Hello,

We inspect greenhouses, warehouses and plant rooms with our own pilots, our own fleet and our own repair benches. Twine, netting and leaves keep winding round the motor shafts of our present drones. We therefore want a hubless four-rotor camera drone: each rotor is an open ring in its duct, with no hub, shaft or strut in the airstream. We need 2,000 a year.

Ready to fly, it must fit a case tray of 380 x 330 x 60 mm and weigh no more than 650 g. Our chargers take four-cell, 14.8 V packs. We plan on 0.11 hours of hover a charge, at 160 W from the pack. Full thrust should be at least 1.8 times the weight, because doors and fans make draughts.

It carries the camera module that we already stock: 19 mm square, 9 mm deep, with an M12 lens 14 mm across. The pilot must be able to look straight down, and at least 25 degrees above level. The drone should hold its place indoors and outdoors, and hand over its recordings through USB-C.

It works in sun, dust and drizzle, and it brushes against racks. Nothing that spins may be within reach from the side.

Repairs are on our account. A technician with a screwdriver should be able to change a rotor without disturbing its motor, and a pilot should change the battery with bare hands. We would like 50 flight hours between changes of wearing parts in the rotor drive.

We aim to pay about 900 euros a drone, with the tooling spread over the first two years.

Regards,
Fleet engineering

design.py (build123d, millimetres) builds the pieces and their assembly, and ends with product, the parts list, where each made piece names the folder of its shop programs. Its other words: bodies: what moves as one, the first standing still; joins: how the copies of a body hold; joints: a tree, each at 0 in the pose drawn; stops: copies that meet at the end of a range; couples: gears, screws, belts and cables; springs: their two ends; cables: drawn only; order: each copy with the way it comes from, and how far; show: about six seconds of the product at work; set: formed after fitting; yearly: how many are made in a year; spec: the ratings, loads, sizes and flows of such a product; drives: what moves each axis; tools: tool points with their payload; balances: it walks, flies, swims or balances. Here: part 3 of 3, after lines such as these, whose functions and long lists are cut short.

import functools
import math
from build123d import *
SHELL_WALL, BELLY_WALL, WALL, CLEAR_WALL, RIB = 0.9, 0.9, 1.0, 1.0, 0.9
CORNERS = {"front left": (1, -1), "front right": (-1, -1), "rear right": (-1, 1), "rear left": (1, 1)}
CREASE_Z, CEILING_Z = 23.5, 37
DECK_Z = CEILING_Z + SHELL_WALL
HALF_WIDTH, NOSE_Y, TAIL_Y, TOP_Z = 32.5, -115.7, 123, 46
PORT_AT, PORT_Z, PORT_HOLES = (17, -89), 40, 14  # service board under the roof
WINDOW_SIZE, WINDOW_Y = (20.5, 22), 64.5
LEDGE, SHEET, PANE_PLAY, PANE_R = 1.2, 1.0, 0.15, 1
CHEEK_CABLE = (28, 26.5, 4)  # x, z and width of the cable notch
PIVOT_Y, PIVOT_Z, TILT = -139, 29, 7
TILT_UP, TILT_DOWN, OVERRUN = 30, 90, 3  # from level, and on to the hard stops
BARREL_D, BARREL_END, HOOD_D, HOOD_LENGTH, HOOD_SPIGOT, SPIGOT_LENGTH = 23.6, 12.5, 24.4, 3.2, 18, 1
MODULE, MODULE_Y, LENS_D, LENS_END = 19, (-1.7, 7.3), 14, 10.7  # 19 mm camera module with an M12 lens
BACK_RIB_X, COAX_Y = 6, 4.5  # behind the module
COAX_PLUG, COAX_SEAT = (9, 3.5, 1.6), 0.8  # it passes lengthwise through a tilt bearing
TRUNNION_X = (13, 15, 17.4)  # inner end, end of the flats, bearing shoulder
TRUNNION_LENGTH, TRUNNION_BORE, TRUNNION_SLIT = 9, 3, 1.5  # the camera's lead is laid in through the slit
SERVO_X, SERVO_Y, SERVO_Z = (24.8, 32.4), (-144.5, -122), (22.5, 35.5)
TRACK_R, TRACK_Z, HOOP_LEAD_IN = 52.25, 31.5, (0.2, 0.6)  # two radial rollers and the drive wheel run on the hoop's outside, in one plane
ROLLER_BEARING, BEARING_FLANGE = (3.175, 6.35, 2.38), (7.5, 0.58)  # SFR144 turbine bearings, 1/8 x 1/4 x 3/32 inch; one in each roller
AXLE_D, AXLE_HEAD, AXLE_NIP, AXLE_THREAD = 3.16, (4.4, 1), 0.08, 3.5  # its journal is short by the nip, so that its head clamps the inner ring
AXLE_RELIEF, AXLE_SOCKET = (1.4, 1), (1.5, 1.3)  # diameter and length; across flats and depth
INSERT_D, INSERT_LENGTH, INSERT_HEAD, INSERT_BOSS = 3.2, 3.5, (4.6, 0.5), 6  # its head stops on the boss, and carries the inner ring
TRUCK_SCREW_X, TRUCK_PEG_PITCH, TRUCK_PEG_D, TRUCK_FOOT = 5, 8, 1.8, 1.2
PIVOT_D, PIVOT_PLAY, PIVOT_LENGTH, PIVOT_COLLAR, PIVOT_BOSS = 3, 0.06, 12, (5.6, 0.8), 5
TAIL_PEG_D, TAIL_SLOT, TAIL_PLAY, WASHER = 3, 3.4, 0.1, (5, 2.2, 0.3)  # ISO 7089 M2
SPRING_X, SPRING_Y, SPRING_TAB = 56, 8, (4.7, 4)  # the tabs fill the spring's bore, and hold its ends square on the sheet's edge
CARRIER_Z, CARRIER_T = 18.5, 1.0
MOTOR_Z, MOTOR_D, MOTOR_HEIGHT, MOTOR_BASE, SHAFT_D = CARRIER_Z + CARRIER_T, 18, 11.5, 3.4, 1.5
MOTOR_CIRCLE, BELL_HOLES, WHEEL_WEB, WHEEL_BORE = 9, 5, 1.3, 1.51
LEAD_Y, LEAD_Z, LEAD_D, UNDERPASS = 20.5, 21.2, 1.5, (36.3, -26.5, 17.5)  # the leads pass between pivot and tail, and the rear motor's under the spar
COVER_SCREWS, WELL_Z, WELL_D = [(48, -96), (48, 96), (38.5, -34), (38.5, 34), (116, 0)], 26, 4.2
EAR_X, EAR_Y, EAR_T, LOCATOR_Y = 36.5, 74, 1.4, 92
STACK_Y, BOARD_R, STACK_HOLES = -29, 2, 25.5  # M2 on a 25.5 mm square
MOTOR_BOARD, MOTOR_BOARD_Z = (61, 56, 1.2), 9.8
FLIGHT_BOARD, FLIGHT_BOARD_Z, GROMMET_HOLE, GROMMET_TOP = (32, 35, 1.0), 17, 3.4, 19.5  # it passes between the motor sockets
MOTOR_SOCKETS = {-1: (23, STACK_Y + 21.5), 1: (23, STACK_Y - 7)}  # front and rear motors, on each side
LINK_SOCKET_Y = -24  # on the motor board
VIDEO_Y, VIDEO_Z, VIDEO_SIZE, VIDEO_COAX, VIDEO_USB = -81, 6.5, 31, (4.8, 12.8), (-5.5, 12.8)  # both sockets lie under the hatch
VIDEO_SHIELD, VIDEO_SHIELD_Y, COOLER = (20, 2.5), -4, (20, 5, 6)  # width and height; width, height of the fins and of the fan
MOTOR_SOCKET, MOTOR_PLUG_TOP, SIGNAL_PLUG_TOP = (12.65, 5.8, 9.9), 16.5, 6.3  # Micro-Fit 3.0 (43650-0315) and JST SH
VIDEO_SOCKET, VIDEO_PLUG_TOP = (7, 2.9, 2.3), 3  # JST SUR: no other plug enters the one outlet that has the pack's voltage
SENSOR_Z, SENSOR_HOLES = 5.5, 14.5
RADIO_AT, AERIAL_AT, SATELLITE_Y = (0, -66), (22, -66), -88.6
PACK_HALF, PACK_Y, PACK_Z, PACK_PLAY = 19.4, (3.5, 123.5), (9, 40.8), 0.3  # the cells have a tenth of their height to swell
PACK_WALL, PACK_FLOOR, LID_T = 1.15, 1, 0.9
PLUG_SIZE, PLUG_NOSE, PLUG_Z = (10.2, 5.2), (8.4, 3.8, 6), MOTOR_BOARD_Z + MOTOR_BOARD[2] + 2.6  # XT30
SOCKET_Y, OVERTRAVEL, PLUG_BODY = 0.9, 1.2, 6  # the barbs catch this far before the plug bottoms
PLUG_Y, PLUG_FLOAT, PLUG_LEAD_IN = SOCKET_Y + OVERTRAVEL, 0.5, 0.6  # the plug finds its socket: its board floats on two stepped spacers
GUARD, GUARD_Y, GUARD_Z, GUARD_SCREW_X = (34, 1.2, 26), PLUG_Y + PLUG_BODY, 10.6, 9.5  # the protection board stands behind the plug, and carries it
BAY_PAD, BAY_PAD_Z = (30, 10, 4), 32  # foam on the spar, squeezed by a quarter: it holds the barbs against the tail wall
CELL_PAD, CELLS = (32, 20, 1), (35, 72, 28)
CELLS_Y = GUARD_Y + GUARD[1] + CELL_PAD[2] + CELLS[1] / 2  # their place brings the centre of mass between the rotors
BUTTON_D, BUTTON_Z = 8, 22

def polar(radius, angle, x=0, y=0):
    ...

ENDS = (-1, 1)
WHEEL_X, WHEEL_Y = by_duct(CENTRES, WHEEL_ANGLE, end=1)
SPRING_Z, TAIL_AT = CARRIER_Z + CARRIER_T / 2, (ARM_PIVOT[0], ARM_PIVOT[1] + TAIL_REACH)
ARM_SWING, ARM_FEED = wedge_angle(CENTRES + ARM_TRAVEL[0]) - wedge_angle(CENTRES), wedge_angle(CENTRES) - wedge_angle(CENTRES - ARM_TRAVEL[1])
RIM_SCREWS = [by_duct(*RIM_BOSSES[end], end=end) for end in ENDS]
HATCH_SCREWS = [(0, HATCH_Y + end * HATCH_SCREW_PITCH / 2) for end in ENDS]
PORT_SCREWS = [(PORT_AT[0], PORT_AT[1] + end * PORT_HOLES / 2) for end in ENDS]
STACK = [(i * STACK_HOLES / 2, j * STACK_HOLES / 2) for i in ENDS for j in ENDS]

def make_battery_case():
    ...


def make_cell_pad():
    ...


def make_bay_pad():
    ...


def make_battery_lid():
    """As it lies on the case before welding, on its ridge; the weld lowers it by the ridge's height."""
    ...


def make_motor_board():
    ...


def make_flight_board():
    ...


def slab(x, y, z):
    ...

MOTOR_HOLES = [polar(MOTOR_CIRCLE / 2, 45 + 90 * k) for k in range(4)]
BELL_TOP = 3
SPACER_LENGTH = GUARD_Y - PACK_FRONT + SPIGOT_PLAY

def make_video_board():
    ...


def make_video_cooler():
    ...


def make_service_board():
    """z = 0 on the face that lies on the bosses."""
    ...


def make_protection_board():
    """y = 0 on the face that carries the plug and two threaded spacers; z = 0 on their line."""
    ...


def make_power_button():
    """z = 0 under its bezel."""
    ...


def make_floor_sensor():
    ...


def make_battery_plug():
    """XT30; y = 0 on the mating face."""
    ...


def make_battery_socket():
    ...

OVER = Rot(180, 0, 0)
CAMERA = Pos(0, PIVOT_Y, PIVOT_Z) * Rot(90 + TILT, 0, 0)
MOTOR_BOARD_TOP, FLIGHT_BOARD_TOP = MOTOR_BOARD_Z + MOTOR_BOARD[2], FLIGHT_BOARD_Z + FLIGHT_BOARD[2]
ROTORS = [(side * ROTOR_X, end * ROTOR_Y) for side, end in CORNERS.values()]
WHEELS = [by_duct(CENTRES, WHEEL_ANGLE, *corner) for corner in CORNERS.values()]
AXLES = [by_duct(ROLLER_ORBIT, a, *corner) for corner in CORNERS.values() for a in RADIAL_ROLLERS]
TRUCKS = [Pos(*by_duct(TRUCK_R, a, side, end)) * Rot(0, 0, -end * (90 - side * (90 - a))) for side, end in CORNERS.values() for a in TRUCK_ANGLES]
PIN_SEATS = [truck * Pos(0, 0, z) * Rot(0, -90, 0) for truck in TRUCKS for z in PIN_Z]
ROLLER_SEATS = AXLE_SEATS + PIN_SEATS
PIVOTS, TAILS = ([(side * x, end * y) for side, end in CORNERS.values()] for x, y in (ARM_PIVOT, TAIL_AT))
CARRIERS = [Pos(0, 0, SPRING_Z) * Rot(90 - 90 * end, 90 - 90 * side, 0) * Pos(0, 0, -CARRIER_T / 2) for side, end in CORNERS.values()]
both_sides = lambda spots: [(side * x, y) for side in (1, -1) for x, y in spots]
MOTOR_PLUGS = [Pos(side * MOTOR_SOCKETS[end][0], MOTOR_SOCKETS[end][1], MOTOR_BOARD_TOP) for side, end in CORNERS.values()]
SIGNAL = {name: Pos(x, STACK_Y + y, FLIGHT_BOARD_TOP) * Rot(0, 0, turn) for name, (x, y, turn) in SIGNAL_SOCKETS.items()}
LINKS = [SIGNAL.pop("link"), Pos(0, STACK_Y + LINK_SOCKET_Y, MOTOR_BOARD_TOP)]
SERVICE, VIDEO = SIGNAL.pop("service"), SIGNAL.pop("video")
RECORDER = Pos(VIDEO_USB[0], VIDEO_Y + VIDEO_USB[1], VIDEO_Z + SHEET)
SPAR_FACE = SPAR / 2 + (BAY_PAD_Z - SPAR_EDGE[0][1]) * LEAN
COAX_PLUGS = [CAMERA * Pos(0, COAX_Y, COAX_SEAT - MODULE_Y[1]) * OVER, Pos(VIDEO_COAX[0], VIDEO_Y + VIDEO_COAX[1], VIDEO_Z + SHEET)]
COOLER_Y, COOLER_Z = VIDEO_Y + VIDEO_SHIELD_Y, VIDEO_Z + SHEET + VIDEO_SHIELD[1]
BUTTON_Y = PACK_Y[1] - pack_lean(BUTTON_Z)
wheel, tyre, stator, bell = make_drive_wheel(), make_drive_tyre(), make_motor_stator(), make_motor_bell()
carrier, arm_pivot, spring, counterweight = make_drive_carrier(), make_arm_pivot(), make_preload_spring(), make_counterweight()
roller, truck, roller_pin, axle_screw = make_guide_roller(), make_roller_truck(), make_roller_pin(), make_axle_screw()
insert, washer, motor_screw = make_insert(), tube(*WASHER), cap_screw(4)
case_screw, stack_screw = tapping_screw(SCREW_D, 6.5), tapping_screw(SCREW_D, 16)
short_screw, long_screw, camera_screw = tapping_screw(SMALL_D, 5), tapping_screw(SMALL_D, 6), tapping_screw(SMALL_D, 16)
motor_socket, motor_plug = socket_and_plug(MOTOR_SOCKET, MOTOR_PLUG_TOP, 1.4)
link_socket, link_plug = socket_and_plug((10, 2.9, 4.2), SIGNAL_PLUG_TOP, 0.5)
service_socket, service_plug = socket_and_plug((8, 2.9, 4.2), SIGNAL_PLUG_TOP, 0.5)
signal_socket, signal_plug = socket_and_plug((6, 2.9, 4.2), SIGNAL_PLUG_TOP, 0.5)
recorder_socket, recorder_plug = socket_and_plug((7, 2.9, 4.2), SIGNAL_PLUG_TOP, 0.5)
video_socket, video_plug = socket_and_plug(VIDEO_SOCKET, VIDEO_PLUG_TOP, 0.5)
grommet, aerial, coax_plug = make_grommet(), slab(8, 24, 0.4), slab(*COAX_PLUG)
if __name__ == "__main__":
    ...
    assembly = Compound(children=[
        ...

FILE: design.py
        *[place * roller_pin for place in PIN_SEATS],  # Roller pin
        *[place * Pos(TRUCK_SCREW_X, 0, DECK_Z) * short_screw for place in TRUCKS],  # Truck screw
        *[place * carrier for place in CARRIERS],  # Drive carrier
        *[Pos(x, y, MOTOR_Z) * arm_pivot for x, y in PIVOTS],  # Arm pivot
        *[Pos(x, y, CARRIER_Z - TAIL_PLAY) * OVER * washer for x, y in TAILS],  # Arm washer
        *[Pos(x, y, CARRIER_Z - TAIL_PLAY - WASHER[2]) * OVER * long_screw for x, y in TAILS],  # Arm screw
        *[Pos(x, y, SPRING_Z) * Rot(90, 0, 0) * spring for x, y in both_sides([(SPRING_X, SPRING_Y)])],  # Preload spring
        *[Pos(x, y, MOTOR_Z) * stator for x, y in WHEELS],  # Motor stator
        *[Pos(x, y, MOTOR_Z) * bell for x, y in WHEELS],  # Motor bell
        *[Pos(x, y) * wheel for x, y in WHEELS],  # Drive wheel
        *[Pos(x, y) * tyre for x, y in WHEELS],  # Drive tyre
        *[Pos(x + dx, y + dy, CARRIER_Z) * OVER * motor_screw for x, y in WHEELS for dx, dy in MOTOR_HOLES],  # Motor screw
        *[Pos(x + way * BELL_HOLES / 2, y, MOTOR_Z + MOTOR_HEIGHT + WHEEL_WEB) * motor_screw for x, y in WHEELS for way in ENDS],  # Motor screw
        *[Pos(x, y, CREASE_Z - EAR_T) * OVER * case_screw for x, y in both_sides([(EAR_X, -EAR_Y), (EAR_X, EAR_Y)])],  # Case screw
        *[Pos(x, y, WELL_Z - CLEAR_WALL) * OVER * long_screw for x, y in both_sides(COVER_SCREWS)],  # Cover screw
        *[Pos(x, y, DECK_Z) * long_screw for x, y in both_sides(RIM_SCREWS)],  # Deck screw
        *[Pos(x, y, TOP_Z) * long_screw for x, y in HATCH_SCREWS],  # Deck screw
        Pos(0, STACK_Y, MOTOR_BOARD_Z) * make_motor_board(),  # Motor board-1
        Pos(0, STACK_Y, FLIGHT_BOARD_Z) * make_flight_board(),  # Flight board-1
        *[Pos(x, STACK_Y + y, MOTOR_BOARD_TOP) * grommet for x, y in STACK],  # Grommet
        *[Pos(x, STACK_Y + y, GROMMET_TOP) * stack_screw for x, y in STACK],  # Stack screw
        *[place * motor_socket for place in MOTOR_PLUGS],  # Motor socket
        *[place * motor_plug for place in MOTOR_PLUGS],  # Motor plug
        *[place * link_socket for place in LINKS],  # Link socket
        *[place * link_plug for place in LINKS],  # Link plug
        *[place * signal_socket for place in SIGNAL.values()],  # Signal socket
        *[place * signal_plug for place in SIGNAL.values()],  # Signal plug
        SERVICE * service_socket,  # Service socket-1
        SERVICE * service_plug,  # Service plug-1
        VIDEO * video_socket,  # Video socket-1
        VIDEO * video_plug,  # Video plug-1
        RECORDER * recorder_socket,  # Recorder socket-1
        RECORDER * recorder_plug,  # Recorder plug-1
        Pos(0, SOCKET_Y, PLUG_Z) * make_battery_socket(),  # Battery socket-1
        Pos(0, SPAR_FACE, BAY_PAD_Z) * Rot(-90, 0, 0) * make_bay_pad(),  # Bay pad-1
        Pos(0, VIDEO_Y, VIDEO_Z) * make_video_board(),  # Video transmitter-1
        Pos(0, COOLER_Y, COOLER_Z) * make_video_cooler(),  # Video cooler-1
        Pos(0, WINDOW_Y, SENSOR_Z) * make_floor_sensor(),  # Floor sensor-1
        Pos(*PORT_AT, PORT_Z) * make_service_board(),  # Service board-1
        *[Pos(x, VIDEO_Y + y, VIDEO_Z + SHEET) * short_screw for x, y in STACK],  # Module screw
        *[Pos(way * SENSOR_HOLES, WINDOW_Y, SENSOR_Z + SHEET) * short_screw for way in ENDS],  # Module screw
        *[Pos(x, y, PORT_Z - SHEET) * OVER * short_screw for x, y in PORT_SCREWS],  # Module screw
        Pos(*RADIO_AT, BELLY_WALL) * slab(18, 11, 3),  # Radio receiver-1
        *[Pos(x, y, BELLY_WALL) * aerial for x, y in both_sides([AERIAL_AT])],  # Aerial
        Pos(0, SATELLITE_Y, TOP_Z - SHELL_WALL) * OVER * slab(18, 18, 6),  # Satellite receiver-1
        Location() * make_battery_case(),  # Battery case-1
        Location() * make_battery_lid(),  # Battery lid-1
        Pos(0, CELLS_Y, PACK_Z[0] + PACK_FLOOR) * slab(*CELLS),  # Cell pack-1
        Pos(0, CELLS_Y - CELLS[1] / 2, GUARD_Z + CELL_PAD[1] / 2) * Rot(90, 0, 0) * make_cell_pad(),  # Cell pad-1
        Pos(0, GUARD_Y, PLUG_Z) * make_protection_board(),  # Protection board-1
        *[Pos(way * GUARD_SCREW_X, GUARD_Y - SPACER_LENGTH, PLUG_Z) * Rot(90, 0, 0) * washer for way in ENDS],  # Pack washer
        *[Pos(way * GUARD_SCREW_X, GUARD_Y - SPACER_LENGTH - WASHER[2], PLUG_Z) * Rot(90, 0, 0) * motor_screw for way in ENDS],  # Pack screw
        Pos(0, BUTTON_Y, BUTTON_Z) * Rot(-90, 0, 0) * make_power_button(),  # Power button-1
        Pos(0, PLUG_Y, PLUG_Z) * make_battery_plug(),  # Battery plug-1
    ])


# ---------------------------------------------------------------- product

def copies(piece, *numbers):
    return [f"{piece}-{n}" for n in numbers]


def cable(d, finish, *stations):
    return {"d": d, "finish": finish, "through": [list(s) if len(s) == 3 else ["frame", *s] for s in stations]}


def put(*names, way=None, travel=30, path=None):
    step = {"put": list(names)}
    if path:
        step["path"] = path
    elif way:
        step.update({"from": list(way), "travel": travel})
    return step


def tapped(spots, start, end):
    return [{"male": False, "d": 2, "pitch": 0.4, "from": [x, y, start], "to": [x, y, end]} for x, y in spots]


UP, DOWN, LEFT, RIGHT, AHEAD, ASTERN = (0, 0, 1), (0, 0, -1), (1, 0, 0), (-1, 0, 0), (0, -1, 0), (0, 1, 0)
LENS_WAY, CAMERA_UP = (0, *polar(1, 180 + TILT)), (0, *polar(1, 90 + TILT))
against = lambda way: tuple(-v for v in way)
NUMBERED = list(enumerate(CORNERS, 1))
ROTOR_COPIES = ["Clockwise rotor-1", "Anticlockwise rotor-1", "Clockwise rotor-2", "Anticlockwise rotor-2"]
AXLES_OF = {n: (2 * n - 1, 2 * n) for n, _ in NUMBERED}
TRUCKS_OF = {n: range(3 * n - 2, 3 * n + 1) for n, _ in NUMBERED}
PINS_OF = {k: (2 * k - 1, 2 * k) for k in range(1, len(TRUCKS) + 1)}  # a truck's lift roller and its keeper
WEIGHTS_OF = {n: copies("Counterweight", *range(4 * n - 3, 4 * n + 1)) for n, _ in NUMBERED}
HAND = {"Left": 1, "Right": 2}
WINGS = ("left", "right")

bodies, joints, stops, couples, drives = {"frame": ["Shell-1"]}, [], [], [], []
for n, name in NUMBERED:
    side, end = CORNERS[name]
    rotor, wheel_name, arm_name = f"{name} rotor", f"{name} wheel", f"{name} arm"
    hinge = lambda body, place, on="frame", **more: {"name": body, "type": "hinge", "on": on, "moves": body, "at": list(place.position),
                                                     "axis": list(place.z_axis.direction), **more}
    bodies[rotor] = [ROTOR_COPIES[n - 1], f"Ring hoop-{n}", *WEIGHTS_OF[n]]
    bodies[arm_name] = [f"Drive carrier-{n}", f"Arm pivot-{n}", f"Motor stator-{n}", *copies("Motor screw", *range(4 * n - 3, 4 * n + 1))]
    bodies[wheel_name] = [f"Motor bell-{n}", f"Drive wheel-{n}", f"Drive tyre-{n}", *copies("Motor screw", 15 + 2 * n, 16 + 2 * n)]
    swing = -side * end * round(ARM_SWING, 1)
    joints += [hinge(rotor, Pos(*ROTORS[n - 1], TRACK_Z)),  # it has no axle: its rollers and its wheel centre it
               hinge(arm_name, Pos(*PIVOTS[n - 1], MOTOR_Z + PIVOT_LENGTH / 2), range=sorted((0, swing))), hinge(wheel_name, Pos(*WHEELS[n - 1], TRACK_Z), arm_name)]
    stops.append({"joint": arm_name, "at": swing, "between": [f"Drive carrier-{n}", "Shell-1"]})
    couples.append({"follows": wheel_name, "drive": rotor, "between": [f"Drive tyre-{n}", f"Ring hoop-{n}"], "friction": True})
    rollers = [*[(f"radial roller {letter}", k) for letter, k in zip("AB", AXLES_OF[n])],
               *[(f"{kind} {letter}", len(AXLES) + k) for letter, t in zip("ABC", TRUCKS_OF[n]) for kind, k in zip(("lift roller", "keeper"), PINS_OF[t])]]
    for kind, k in rollers:
        bodies[f"{name} {kind}"] = [f"Guide roller-{k}", f"Roller bearing outer-{k}"]
        joints.append(hinge(f"{name} {kind}", ROLLER_SEATS[k - 1] * Pos(0, 0, ROLLER_BEARING[2] / 2)))
        if k <= len(AXLES):  # the others idle on the flange
            couples.append({"follows": f"{name} {kind}", "drive": rotor, "between": [f"Guide roller-{k}", f"Ring hoop-{n}"], "friction": True})
    # 9.2 mNm an ampere at the ring. With tyre, rollers and windage, 1.4 N of thrust takes 29 mNm at 8,700 rpm, and 3 N takes 57 mNm at full speed
    drives.append({"joint": rotor, "by": [f"Motor stator-{n}", f"Motor bell-{n}"], "rated": 0.03, "peak": 0.064, "speed": 12800 * 6, "brake": False})
springs = [{"copy": f"Preload spring-{k}", "from": [f"front {wing} arm", [x, -y, SPRING_Z]], "to": [f"rear {wing} arm", [x, y, SPRING_Z]]}
           for k, wing, (x, y) in zip((1, 2), WINGS, both_sides([(SPRING_X, SPRING_Y)]))]
bodies["camera"] = ["Camera front-1", "Camera back-1", "Lens hood-1", "Lens glass-1", "Camera module-1", "Camera plug-1", "Camera cradle-1", "Camera damper-1",
                    *copies("Camera screw", 1, 2), "Trunnion-1", "Drive trunnion-1", "Horn screw-1", "Tilt servo shaft-1", *copies("Tilt bearing inner", 1, 2)]
joints.append({"name": "camera tilt", "type": "hinge", "on": "frame", "moves": "camera", "at": [0, PIVOT_Y, PIVOT_Z], "axis": list(LEFT),
               "range": [-TILT_UP - TILT, TILT_DOWN - TILT]})
drives.append({"joint": "camera tilt", "by": ["Tilt servo-1", "Tilt servo shaft-1"], "rated": 0.02, "peak": 0.05, "speed": 100, "brake": False})

MESHES = [*copies("Grille mesh", 1, 2, 3, 4), *copies("Vent mesh", 1, 2)]
FLIGHT_SOCKETS = [*copies("Signal socket", 1, 2, 3, 4), "Link socket-1", "Service socket-1", "Video socket-1"]
joins = [
    *[[f"{hand} rim-1", f"{hand} cover-1", "glue"] for hand in HAND],
    *[[piece, "Belly-1", "glue"] for piece in ("Belly panel-1", "Belly window-1", "Nose panel-1", "Radio receiver-1", "Aerial-1", "Aerial-2")],
    *[[piece, "Shell-1", "glue"] for piece in ("Satellite receiver-1", "Bay pad-1", *MESHES)],
    ["Video cooler-1", "Video transmitter-1", "glue"], ["Lens hood-1", "Camera front-1", "glue"], ["Lens glass-1", "Lens hood-1", "glue"],
    ["Camera cradle-1", "Camera module-1", "press"], *[["Camera damper-1", piece, "glue"] for piece in ("Camera module-1", "Camera back-1")],
    *[[f"Tilt bearing outer-{n}", f"{hand} pivot block-1", "press"] for hand, n in HAND.items()],
    *[[piece, ROTOR_COPIES[n - 1], "glue"] for n, _ in NUMBERED for piece in (f"Ring hoop-{n}", *WEIGHTS_OF[n])],
    *[[f"Roller bearing outer-{k}", f"Guide roller-{k}", "press"] for k in range(1, len(ROLLER_SEATS) + 1)],
    *[[f"Roller pin-{k}", f"Roller truck-{t}", "press"] for t in PINS_OF for k in PINS_OF[t]],
    *[[f"Insert-{k}", "Shell-1", "press"] for k in range(1, len(AXLES) + 1)],  # knurled, and set with heat
    *[join for n, _ in NUMBERED for join in ([f"Arm pivot-{n}", f"Drive carrier-{n}", "stake"], [f"Drive tyre-{n}", f"Drive wheel-{n}", "overmould"])],
    ["Recorder socket-1", "Video transmitter-1", "solder"],
    *[[socket, "Motor board-1", "solder"] for socket in (*copies("Motor socket", 1, 2, 3, 4), "Link socket-2", "Battery socket-1")],
    *[[socket, "Flight board-1", "solder"] for socket in FLIGHT_SOCKETS],
    # Plugs are latched or held by their detents, and come off by hand
    *[[f"{kind} plug-{n}", f"{kind} socket-{n}", "press"] for kind, count in (("Motor", 4), ("Link", 2), ("Signal", 4), ("Service", 1), ("Video", 1), ("Recorder", 1))
      for n in range(1, count + 1)],
    ["Camera plug-1", "Camera module-1", "press"], ["Camera plug-2", "Video transmitter-1", "press"],
    ["Battery plug-1", "Protection board-1", "solder"], ["Cell pad-1", "Cell pack-1", "glue"],
    *[[piece, "Battery case-1", "glue"] for piece in ("Cell pack-1", "Power button-1")],
    ["Battery lid-1", "Battery case-1", "weld"],  # by ultrasound
    ["Battery case-1", "Shell-1", "snap"],
]

# Every M2 screw goes in with threadlocker, and each ring is balanced with its hoop
order = [put("Shell-1"), put(*copies("Insert", *range(1, len(AXLES) + 1)), *MESHES, "Satellite receiver-1", "Service board-1", way=DOWN),
         put("Bay pad-1", way=ASTERN, travel=10), put(*copies("Module screw", 7, 8), way=DOWN)]
for k, seat in enumerate(ROLLER_SEATS, 1):
    head, axle = seat.z_axis.direction, f"Axle screw-{k}" if k <= len(AXLES) else f"Roller pin-{k - len(AXLES)}"
    order += [{"group": f"roller {k}", "steps": [put(f"Guide roller-{k}"), put(f"Roller bearing outer-{k}", f"Roller bearing inner-{k}", way=head, travel=5)]},
              {"group": f"axle {k}", "steps": [put(axle), put(f"@roller {k}", way=-head, travel=10)]}]
order.append(put(*[f"@axle {k}" for k in range(1, len(AXLES) + 1)], way=DOWN))
for t, place in enumerate(TRUCKS, 1):
    order.append({"group": f"truck {t}", "steps": [put(f"Roller truck-{t}"), put(*[f"@axle {len(AXLES) + k}" for k in PINS_OF[t]], way=-place.x_axis.direction, travel=8)]})
for n, _ in NUMBERED:
    order += [{"group": f"ring {n}", "steps": [put(ROTOR_COPIES[n - 1]), put(*WEIGHTS_OF[n], way=UP, travel=10), put(f"Ring hoop-{n}", way=UP, travel=12),
                                               *[put(f"@truck {t}", way=TRUCKS[t - 1].x_axis.direction, travel=8) for t in TRUCKS_OF[n]]]},
              {"group": f"wheel {n}", "steps": [put(f"Drive wheel-{n}"), {"put": [f"Drive tyre-{n}"], "in_place": "poured"}]},
              {"group": f"motor {n}", "steps": [put(f"Motor stator-{n}", f"Motor bell-{n}"), put(f"@wheel {n}", way=UP, travel=10),
                                                put(*copies("Motor screw", 15 + 2 * n, 16 + 2 * n), way=UP, travel=10)]},
              {"group": f"drive {n}", "steps": [put(f"Drive carrier-{n}"), put(f"Arm pivot-{n}", way=UP, travel=10), put(f"@motor {n}", way=UP, travel=10),
                                                put(*copies("Motor screw", *range(4 * n - 3, 4 * n + 1)), way=DOWN, travel=10)]}]
order += [
    {"group": "sensor", "steps": [put("Camera module-1"), put("Camera cradle-1", way=LENS_WAY, travel=12),
                                  put("Camera damper-1", "Camera plug-1", way=against(LENS_WAY), travel=5)]},
    *[{"group": f"pivot {n}", "steps": [put(f"{hand} pivot block-1"), put(f"Tilt bearing outer-{n}", f"Tilt bearing inner-{n}", way=way, travel=8)]}
      for (hand, n), way in zip(HAND.items(), (RIGHT, LEFT))],
    {"group": "servo", "steps": [put("Tilt servo-1", "Tilt servo shaft-1")]},
    {"group": "tilt drive", "steps": [put("Drive trunnion-1"), put("@pivot 2", way=RIGHT, travel=12), put("@servo", way=RIGHT, travel=12),
                                      put("Horn screw-1", way=LEFT, travel=15)]},
    {"group": "camera", "steps": [
        put("Camera back-1"), put("Trunnion-1", way=LENS_WAY), put("@tilt drive", way=LENS_WAY), put("@sensor", way=LENS_WAY), put("Camera front-1", way=LENS_WAY),
        put(*copies("Camera screw", 1, 2), way=against(LENS_WAY)), put("Lens hood-1", way=LENS_WAY), put("Lens glass-1", way=LENS_WAY),
        put("@pivot 1", way=LEFT, travel=12)]},
    {"group": "nose", "steps": [put("@camera"), put("Left cheek-1", way=DOWN), put("Right cheek-1", way=DOWN)]},
    {"group": "motor board", "steps": [put("Motor board-1"), put(*copies("Motor socket", 1, 2, 3, 4), "Link socket-2", "Battery socket-1", way=UP)]},
    {"group": "flight board", "steps": [put("Flight board-1"), put(*FLIGHT_SOCKETS, way=UP), put(*copies("Grommet", 1, 2, 3, 4), way=DOWN)]},
    {"group": "video", "steps": [put("Video transmitter-1"), put("Recorder socket-1", way=UP)]},
    {"group": "belly", "steps": [
        put("Belly-1"), put("Belly panel-1", "Belly window-1", way=DOWN), put("Nose panel-1", way=AHEAD),
        put("Radio receiver-1", *copies("Aerial", 1, 2), "Floor sensor-1", way=UP), put("@video", way=UP), put(*copies("Module screw", *range(1, 7)), way=UP),
        put("Video cooler-1", way=UP), put("@motor board", way=UP), put("@flight board", way=UP), put(*copies("Stack screw", 1, 2, 3, 4), way=UP),
        put(*copies("Link plug", 1, 2), *copies("Signal plug", 2, 4), "Video plug-1", way=UP)]},
    # Belly, nose and drives lie side by side in one nest, where their plugs are mated in the open; then the shell comes down over them all
    {"group": "nest", "steps": [put("@belly"), put("@nose", way=AHEAD), put("Camera plug-2", "Signal plug-1", *copies("Motor plug", 1, 2, 3, 4), way=UP)]},
    put("@nest", *[f"@drive {n}" for n, _ in NUMBERED], way=DOWN, travel=50),
    put(*copies("Cheek screw", 1, 2, 3, 4), way=UP), put(*copies("Case screw", 1, 2, 3, 4), *copies("Arm washer", 1, 2, 3, 4), way=DOWN),
    put(*copies("Arm screw", 1, 2, 3, 4), way=DOWN),
    put(*[f"@ring {n}" for n, _ in NUMBERED], way=DOWN), put(*copies("Truck screw", *PINS_OF), way=UP), put(*copies("Preload spring", 1, 2), way=DOWN),
    # The three leads from the roof go straight down into sockets under the hatch
    put("Signal plug-3", "Service plug-1", "Recorder plug-1", way=UP, travel=45),
    put("Roof hatch-1", way=UP), put(*copies("Deck screw", 5, 6), way=UP),
    *[step for hand, n in HAND.items() for step in (
        {"group": f"underside {n}", "steps": [put(f"{hand} rim-1"), put(f"{hand} cover-1", way=DOWN)]},
        put(f"@underside {n}", way=DOWN), put(*copies("Cover screw", *range(5 * n - 4, 5 * n + 1)), way=DOWN),
        put(*copies("Deck screw", 2 * n - 1, 2 * n), way=UP))],
    {"group": "cells", "steps": [put("Cell pack-1"), put("Cell pad-1", way=AHEAD, travel=10)]},
    {"group": "guard", "steps": [put("Protection board-1"), put("Battery plug-1", way=AHEAD, travel=10)]},
    {"group": "battery", "steps": [put("Battery case-1"), put("@guard", path=[[0, 10, 0], [0, 0, 40]]),
                                   put(*copies("Pack washer", 1, 2), way=AHEAD, travel=10), put(*copies("Pack screw", 1, 2), way=AHEAD, travel=10),
                                   put("Power button-1", way=ASTERN, travel=10), put("@cells", way=UP, travel=40), put("Battery lid-1", way=UP)]},
    put("@battery", way=ASTERN, travel=135),
]


def arch(start, end, top):
    """Stations of a lead that leaves start upward, crosses at height top and comes down on end."""
    way = (end[0] - start[0], end[1] - start[1], 0)
    return [(start, UP), (((start[0] + end[0]) / 2, (start[1] + end[1]) / 2, top), way), (end, DOWN)]


def loom(d, colours, *stations, across=LEFT):
    """Cores side by side."""
    moved = lambda at, k: tuple(v + a * (d + 0.1) * (k - (len(colours) - 1) / 2) for v, a in zip(at, across))
    return [cable(d, f"{colour} rubber", *[(*body, moved(at, k), way) for *body, at, way in stations]) for k, colour in enumerate(colours)]

def motor_lead(name, phase):
    side, end = CORNERS[name]
    apart, inward = (LEAD_D + 0.2) * phase, (-side, 0, 0)
    x, y, z = side * (HALF_WIDTH - 9 + 2 * phase), end * (LEAD_Y + apart), LEAD_Z
    stations = [(f"{name} arm", (side * (WHEEL_X - math.sqrt((MOTOR_D / 2 - 1) ** 2 - (WHEEL_Y - abs(y)) ** 2)), y, z), inward)]
    if end > 0:
        lane = side * (UNDERPASS[0] - apart)
        stations += [((side * (UNDERPASS[0] + 6.5), y, z), inward), ((lane, LEAD_Y - 6.5, z - 0.5), (0, -1, -0.2))]
        y, z = UNDERPASS[1] + apart, UNDERPASS[2]
        stations += [((lane, 0, z), AHEAD), ((lane, UNDERPASS[1] + 6.5, z), AHEAD)]
    pin = (side * (MOTOR_SOCKETS[end][0] + 3 * phase), MOTOR_SOCKETS[end][1], MOTOR_BOARD_TOP + MOTOR_PLUG_TOP)
    return cable(LEAD_D, "black rubber", *stations, ((x + side * 5, y, z), inward), *arch((x, y, z + 5), pin, DECK_Z - 3))


def plug_top(place, height=SIGNAL_PLUG_TOP):
    return tuple((place * Pos(0, 0, height)).position)


def on_camera(at, way):
    """A station given in the camera's own axes."""
    return "camera", tuple((CAMERA * Pos(at)).position), tuple((Rot(90 + TILT, 0, 0) * Pos(way)).position)


# Supply rails
#   VBAT 14.8 V, 10 A in hover, 30 A peak: cell pack > flat tabs > protection board (thermistor, balancing, soft-start switch) > XT30 > motor board
#   The pack's contacts are dead until its button, whose lamp shows the charge, is held down; a flat lead joins the button to the protection board
#   Four motors, 7.4 A peak each: one 20 A bridge of the motor board each > Micro-Fit plug > three leads; speed from back-EMF,
#     braking by the bridge, which holds it to 1.5 A because braking eases the tyre's wedge
#   VBAT 0.6 A: motor board > 1.1 A resettable fuse > link cable (with four two-way throttle lines, which report speed and current) > flight board
#     > video cable (a plug of its own kind, two pins for each pole) > video transmitter
#   5 V 0.3 A from the video transmitter, which stands by until the drone is armed: camera cable and fan
#   5 V 0.4 A from the flight board's converter: tilt servo, radio receiver, satellite receiver with compass and floor sensor, each on its own four-pin plug,
#     and the service board (USB-C, status lamp) on a six-pin one
#   USB 5 V 0.4 A from the owner's computer: service board > its hub > the processor, and > five-pin plug > the recorder, which then shows as a drive
#   3.3 V 0.1 A on the flight board: processor, gyro and accelerometer, barometer
#   Stop: disarming by radio, a stalled ring or a crash drops all four throttle lines; the pack's button, or pulling it out, isolates everything
VIDEO_TOP, SERIAL = VIDEO_Z + SHEET, ["red", "black", "yellow", "white"]
CABLE_X, CABLE_Z = CHEEK_CABLE[0], CHEEK_CABLE[1] + 0.5
TAB_Z, FLEX_X, CELLS_FRONT = GUARD_Z + GUARD[2] - 3, CELLS[0] / 2 + 0.55, CELLS_Y - CELLS[1] / 2
cables = [
    *[motor_lead(name, phase) for name in CORNERS for phase in (-1, 0, 1)],
    *[cable(0.3, finish, ((x, CELLS_FRONT, TAB_Z), AHEAD), ((x, GUARD_Y + GUARD[1], TAB_Z), AHEAD))
      for x, finish in ((-10, "red rubber"), (0, "white rubber"), (10, "black rubber"))],
    *loom(0.3, ["red", "black"], ((0, BUTTON_Y - 7, BUTTON_Z), AHEAD), ((FLEX_X, CELLS_Y + CELLS[1] / 2 + 4, TAB_Z), AHEAD), ((FLEX_X, GUARD_Y + 1.7, TAB_Z), AHEAD),
          ((GUARD[0] / 2, GUARD_Y + GUARD[1] / 2, TAB_Z), RIGHT), across=UP),
    *loom(0.8, ["red"] * 2 + ["black"] * 2 + ["white"] * 4, *arch(plug_top(LINKS[0]), (0, STACK_Y + LINK_SOCKET_Y, 24), 29), (plug_top(LINKS[1]), DOWN)),
    *loom(0.5, ["orange"] * 2 + ["brown"] * 2 + ["blue", "grey"], *arch(plug_top(VIDEO, VIDEO_PLUG_TOP), (-13, VIDEO_Y + 6, VIDEO_TOP), 33)),
    *loom(0.6, ["red", "white", "green", "black"], (plug_top(RECORDER), UP), ((0, -71, 27), (0.6, -0.4, 0.7)), ((PORT_AT[0] - 4, PORT_AT[1] + 3, PORT_Z - SHEET), UP)),
    *loom(0.6, ["red", "black"], ((-COOLER[0] / 2, COOLER_Y - 5, COOLER_Z + 8), RIGHT), ((-13.5, COOLER_Y - 5, VIDEO_TOP), DOWN), across=ASTERN),
    *loom(0.6, SERIAL, (plug_top(SIGNAL["servo"]), UP), ((-12, -45, 39), AHEAD), ((-17, -85, 34), (-0.3, -1, -0.3)),
          ((-CABLE_X, NOSE_Y + 4, CABLE_Z), AHEAD), ((-CABLE_X, SERVO_Y[1], CABLE_Z), AHEAD)),
    *loom(0.6, SERIAL, *arch(plug_top(SIGNAL["radio"]), (5, RADIO_AT[1] + 3, BELLY_WALL + 3), 31)),
    *loom(0.6, SERIAL, (plug_top(SIGNAL["satellite"]), UP), ((10, -46, 40), (-0.2, -1, 0.2)), ((6, SATELLITE_Y + 9, TOP_Z - 4), AHEAD)),
    *loom(0.6, [*SERIAL, "green", "blue"], (plug_top(SERVICE), UP), ((6, -28, 36), (0.2, -1, 0)), ((PORT_AT[0], -76, 33), AHEAD), ((*PORT_AT, PORT_Z - SHEET), UP)),
    *loom(0.6, SERIAL, *arch(plug_top(SIGNAL["floor"]), (-14, SOCKET_Y - 3, 21), 32), ((-14, SOCKET_Y - 1, 11), DOWN),
          ((-13, SOCKET_Y + 4, SENSOR_Z + 0.5), ASTERN), ((-13, WINDOW_Y - 7, SENSOR_Z + 0.5), ASTERN)),
    *loom(0.8, ["red", "black"], *[on_camera((x, COAX_Y, -MODULE_Y[1] - 1), LEFT) for x in (COAX_PLUG[0] / 2, MODULE / 2 - 1.2)],
          on_camera((MODULE / 2 + 1.5, COAX_Y / 2, -4), (0, -0.5, 1)), on_camera((TRUNNION_X[0] + 0.5, 0, 0), LEFT), on_camera((TRUNNION_X[0] + TRUNNION_LENGTH, 0, 0), LEFT),
          ((CABLE_X + 1, PIVOT_Y + 7, PIVOT_Z), ASTERN), ((CABLE_X, NOSE_Y, CABLE_Z), ASTERN), ((18, -86, 27), (-0.5, 1, 0)),
          (tuple((COAX_PLUGS[1] * Pos(2, 0, COAX_PLUG[2])).position), DOWN), across=CAMERA_UP),  # two micro-coaxial bundles: supply and video
    cable(0.8, "grey rubber", ((9, RADIO_AT[1], BELLY_WALL + 2.2), LEFT), ((AERIAL_AT[0] - 2, AERIAL_AT[1], BELLY_WALL + 0.8), LEFT)),
    cable(0.8, "grey rubber", ((-VIDEO_SIZE / 2, VIDEO_Y - 3, VIDEO_Z + 0.5), RIGHT), ((-AERIAL_AT[0], -77, 4.5), (0, 1, -0.4)),
          ((-AERIAL_AT[0], AERIAL_AT[1], BELLY_WALL + 0.8), ASTERN)),
]

GREY, SMOKE, BLACK = "#454a52 plastic", "#202228 clear", "#141414 plastic"
MOTOR = "brushless outrunner motor 1404, 3800 rpm/V, 14.8 V 40 W, 110 W peak"
SERVO_NAME = "flat geared micro servo 5 V 1 W, 50 mNm, A15T spline, with position sensor and end stops"
ROLLER_BEARING_NAME = "hybrid ceramic flanged turbine ball bearing SFR144 3.175x6.35x2.38, 400,000 rpm"  # 119,000 rpm in hover, 175,000 at most
TILT_BEARING_NAME = "ball bearing MR85 5x8x2.5"


def made(folder, material, finish):
    return {"folder": folder, "material": material, "finish": finish}


def bought(name, material, finish, grams, **more):
    return {"bought": name, "material": material, "finish": finish, "grams": grams, **more}


product = {
    "name": "Hubless four-rotor camera drone",
    "yearly": 2000,
    "pieces": {
        "Shell": made("shell", "PA6-GF30", GREY),
        "Roof hatch": made("roof_hatch", "ASA", GREY),
        **{f"{hand} rim": made(f"rim_{hand.lower()}", "ASA", GREY) for hand in HAND},  # the grey skins stand in sunlight
        **{f"{hand} cover": made(f"cover_{hand.lower()}", "PC", SMOKE) for hand in HAND},
        "Belly": made("belly", "ASA", GREY),
        "Belly panel": made("belly_panel", "ASA", GREY),
        "Belly window": made("belly_window", "PC", SMOKE),
        "Nose panel": made("nose_panel", "PC", "#7c8284 plastic"),
        **{f"{hand} cheek": made(f"cheek_{hand.lower()}", "ASA", GREY) for hand in HAND},
        **{f"{hand} pivot block": made(f"pivot_block_{hand.lower()}", "acetal (POM)", BLACK) for hand in HAND},
        "Camera front": made("camera_front", "PC-ABS", BLACK),
        "Camera back": made("camera_back", "PC-ABS", BLACK),
        "Lens hood": made("lens_hood", "aluminium 6061-T6", "#161616 anodised aluminium"),
        "Trunnion": made("trunnion", "aluminium 7075-T6", "#161616 anodised aluminium"),
        "Drive trunnion": made("drive_trunnion", "aluminium 7075-T6", "#161616 anodised aluminium"),
        "Camera cradle": made("camera_cradle", "silicone", "black rubber"),
        "Camera damper": made("camera_damper", "foam", "black rubber"),
        "Clockwise rotor": made("rotor_clockwise", "PA6-GF30", BLACK),
        "Anticlockwise rotor": made("rotor_anticlockwise", "PA6-GF30", BLACK),
        "Counterweight": made("counterweight", "brass C260", "brass"),
        "Ring hoop": made("ring_hoop", "aluminium 6061-T6", "#343a50 anodised aluminium"),
        "Drive wheel": made("drive_wheel", "PA6-GF30", "#343a50 plastic"),
        "Drive tyre": made("drive_tyre", "TPU", "#343a50 rubber"),
        "Guide roller": made("guide_roller", "phenolic laminate", "#3a2a1c plastic"),
        "Axle screw": {**made("axle_screw", "aluminium 7075-T6", "aluminium"),
                       "threads": [{"male": True, "d": 2, "pitch": 0.4, "from": [0, 0, -AXLE_THREAD], "to": [0, 0, AXLE_NIP - AXLE_RELIEF[1]]}]},
        "Roller truck": made("roller_truck", "PA6-GF30", BLACK),
        "Roller pin": made("roller_pin", "aluminium 7075-T6", "aluminium"),
        "Arm pivot": {**made("arm_pivot", "aluminium 5052-H32", "#59607a anodised aluminium"), "set": True},
        "Preload spring": made("preload_spring", "spring steel", "blackened steel"),
        "Drive carrier": made("drive_carrier", "aluminium 5052-H32", "#59607a anodised aluminium"),
        "Battery case": made("battery_case", "PC-ABS V0", GREY),
        "Battery lid": made("battery_lid", "PC-ABS V0", GREY),
        "Cell pad": made("cell_pad", "foam", "black rubber"),
        "Bay pad": made("bay_pad", "foam", "black rubber"),
        "Motor board": made("motor_board", "FR4", "black plastic"),
        "Flight board": made("flight_board", "FR4", "black plastic"),
        "Motor stator": bought(MOTOR, "steel", "copper", 5.3, threads=tapped(MOTOR_HOLES, 0, MOTOR_BASE)),
        "Motor bell": bought(MOTOR, "steel", "#343a50 paint", 3.5,
                             threads=tapped([(way * BELL_HOLES / 2, 0) for way in ENDS], MOTOR_HEIGHT, MOTOR_HEIGHT - BELL_TOP)),
        "Tilt servo": bought(SERVO_NAME, "PA6", BLACK, 3.6),
        "Tilt servo shaft": bought(SERVO_NAME, "steel", "steel", 0.3, threads=tapped([(0, 0)], 0, 5)),
        "Roller bearing inner": bought(ROLLER_BEARING_NAME, "steel", "steel", 0.1),
        "Roller bearing outer": bought(ROLLER_BEARING_NAME, "steel", "steel", 0.2),
        "Tilt bearing inner": bought(TILT_BEARING_NAME, "steel", "steel", 0.14),
        "Tilt bearing outer": bought(TILT_BEARING_NAME, "steel", "steel", 0.24),
        "Camera module": bought("19 mm camera module with M12 lens, 5 V 1 W", "ABS", BLACK, 6),
        "Lens glass": bought("coated cover glass 13 x 0.8", "glass", SMOKE, 0.3),
        "Camera plug": bought("micro-coaxial plug, 20 pins", "PA6", "steel", 0.05),
        "Video transmitter": bought("digital video transmitter module with recorder, USB link and standby, 7 to 26 V 4 W", "FR4", "steel", 8),
        "Video cooler": bought("heat sink with fan 20 x 20 x 11, 5 V 0.3 W, 8 K/W", "aluminium", "#161616 anodised aluminium", 4.8),
        "Service board": bought("sealed USB-C service board with two-port hub and status lamp, 5 V 0.3 W", "FR4", "steel", 1.4),
        "Floor sensor": bought("optical flow and range sensor module, 5 V 0.2 W", "FR4", BLACK, 1.5),
        "Radio receiver": bought("2.4 GHz radio receiver module, 5 V 0.3 W", "FR4", BLACK, 0.7),
        "Satellite receiver": bought("satellite receiver and compass module with patch aerial, 5 V 0.2 W", "FR4", "#c8a880 plastic", 4.5),
        "Aerial": bought("self-adhesive flexible aerial 8 x 24", "PET", BLACK, 0.3),
        "Cell pack": bought("lithium polymer battery 4S 14.8 V 1500 mAh 25C", "aluminium", "aluminium", 132),  # pouch cells in laminated foil
        "Protection board": bought("4S protection and balance board 40 A with thermistor and soft-start switch", "FR4", "green plastic", 3.5,
                                   threads=[{"male": False, "d": 2, "pitch": 0.4, "from": [x, -SPACER_LENGTH, 0], "to": [x, 0, 0]} for x in (-GUARD_SCREW_X, GUARD_SCREW_X)]),
        "Power button": bought("sealed push button 8 mm with charge lamp, 5 V 20 mA", "PA6", BLACK, 0.6),
        "Battery plug": bought("XT30UPB board plug, 30 A peak", "PA6", "yellow plastic", 0.9),
        "Battery socket": bought("XT30PW board socket, 30 A peak", "PA6", "yellow plastic", 1.1),
        "Motor socket": bought("Micro-Fit 3.0 header, 3 pins, 8.5 A", "PA6", BLACK, 0.6),
        "Motor plug": bought("Micro-Fit 3.0 plug, 3 pins, 8.5 A", "PA6", BLACK, 0.5),
        "Link socket": bought("JST SH header, 8 pins", "PA6", "white plastic", 0.12),
        "Link plug": bought("JST SH plug, 8 pins", "PA6", "white plastic", 0.08),
        "Service socket": bought("JST SH header, 6 pins", "PA6", "white plastic", 0.1),
        "Service plug": bought("JST SH plug, 6 pins", "PA6", "white plastic", 0.06),
        "Signal socket": bought("JST SH header, 4 pins", "PA6", "white plastic", 0.08),
        "Signal plug": bought("JST SH plug, 4 pins", "PA6", "white plastic", 0.05),
        "Recorder socket": bought("JST SH header, 5 pins", "PA6", "white plastic", 0.09),
        "Recorder plug": bought("JST SH plug, 5 pins", "PA6", "white plastic", 0.06),
        "Video socket": bought("JST SUR header, 6 pins", "PA6", "#c8a880 plastic", 0.05),
        "Video plug": bought("JST SUR plug, 6 pins", "PA6", "#c8a880 plastic", 0.03),
        "Grommet": bought("M2 damping grommet 5.4 x 8.5", "silicone", "#3060c0 rubber", 0.15),
        "Grille mesh": bought("self-adhesive water-repellent vent mesh D16, 0.1 mm openings", "PET", BLACK, 0.02),
        "Vent mesh": bought("self-adhesive water-repellent vent mesh 8 x 82, 0.1 mm openings", "PET", BLACK, 0.06),
        "Insert": bought("headed heat-set insert M2 x 3.5, knurl 3.6 for a 3.2 hole, head 4.6", "brass C360", "brass", 0.2, threads=tapped([(0, 0)], 0, -INSERT_LENGTH)),
        "Arm washer": {"bought": "ISO7089 M2"},
        "Pack washer": {"bought": "ISO7089 M2"},
        "Horn screw": {"bought": "ISO4762 M2x12"},
        "Pack screw": {"bought": "ISO4762 M2x4", "finish": "blackened steel"},
        "Motor screw": {"bought": "ISO4762 M2x4", "finish": "blackened steel"},
        "Case screw": {"bought": "TAPPING 2.2x6.5", "finish": "blackened steel"},
        "Stack screw": {"bought": "TAPPING 2.2x16"},
        "Module screw": {"bought": "TAPPING 1.7x5"},
        "Truck screw": {"bought": "TAPPING 1.7x5", "finish": "blackened steel"},
        "Arm screw": {"bought": "TAPPING 1.7x6", "finish": "blackened steel"},
        "Cheek screw": {"bought": "TAPPING 1.7x6", "finish": "blackened steel"},
        "Cover screw": {"bought": "TAPPING 1.7x6", "finish": "blackened steel"},
        "Deck screw": {"bought": "TAPPING 1.7x6", "finish": "blackened steel"},
        "Camera screw": {"bought": "TAPPING 1.7x16", "finish": "blackened steel"},
    },
    "bodies": bodies, "joins": joins, "joints": joints, "stops": stops, "couples": couples, "springs": springs, "drives": drives, "cables": cables, "order": order,
    "balances": True,
    "tools": [{"on": "Lens glass-1", "at": list((CAMERA * Pos(0, 0, BARREL_END + HOOD_LENGTH)).position), "payload_kg": 0}],
    "show": [{"move": {f"{name} rotor": turns * (-360 if n % 2 else 360) for n, name in NUMBERED} | {"camera tilt": tilt}, "seconds": seconds, "steady": True}
             for turns, tilt, seconds in ((2, -TILT_UP - TILT, 1.5), (7, TILT_DOWN - TILT, 2.5), (11, 0, 2))],
    "spec": {"grams": 500, "volts": 14.8, "watts": 160, "run_hours": 0.11},
}
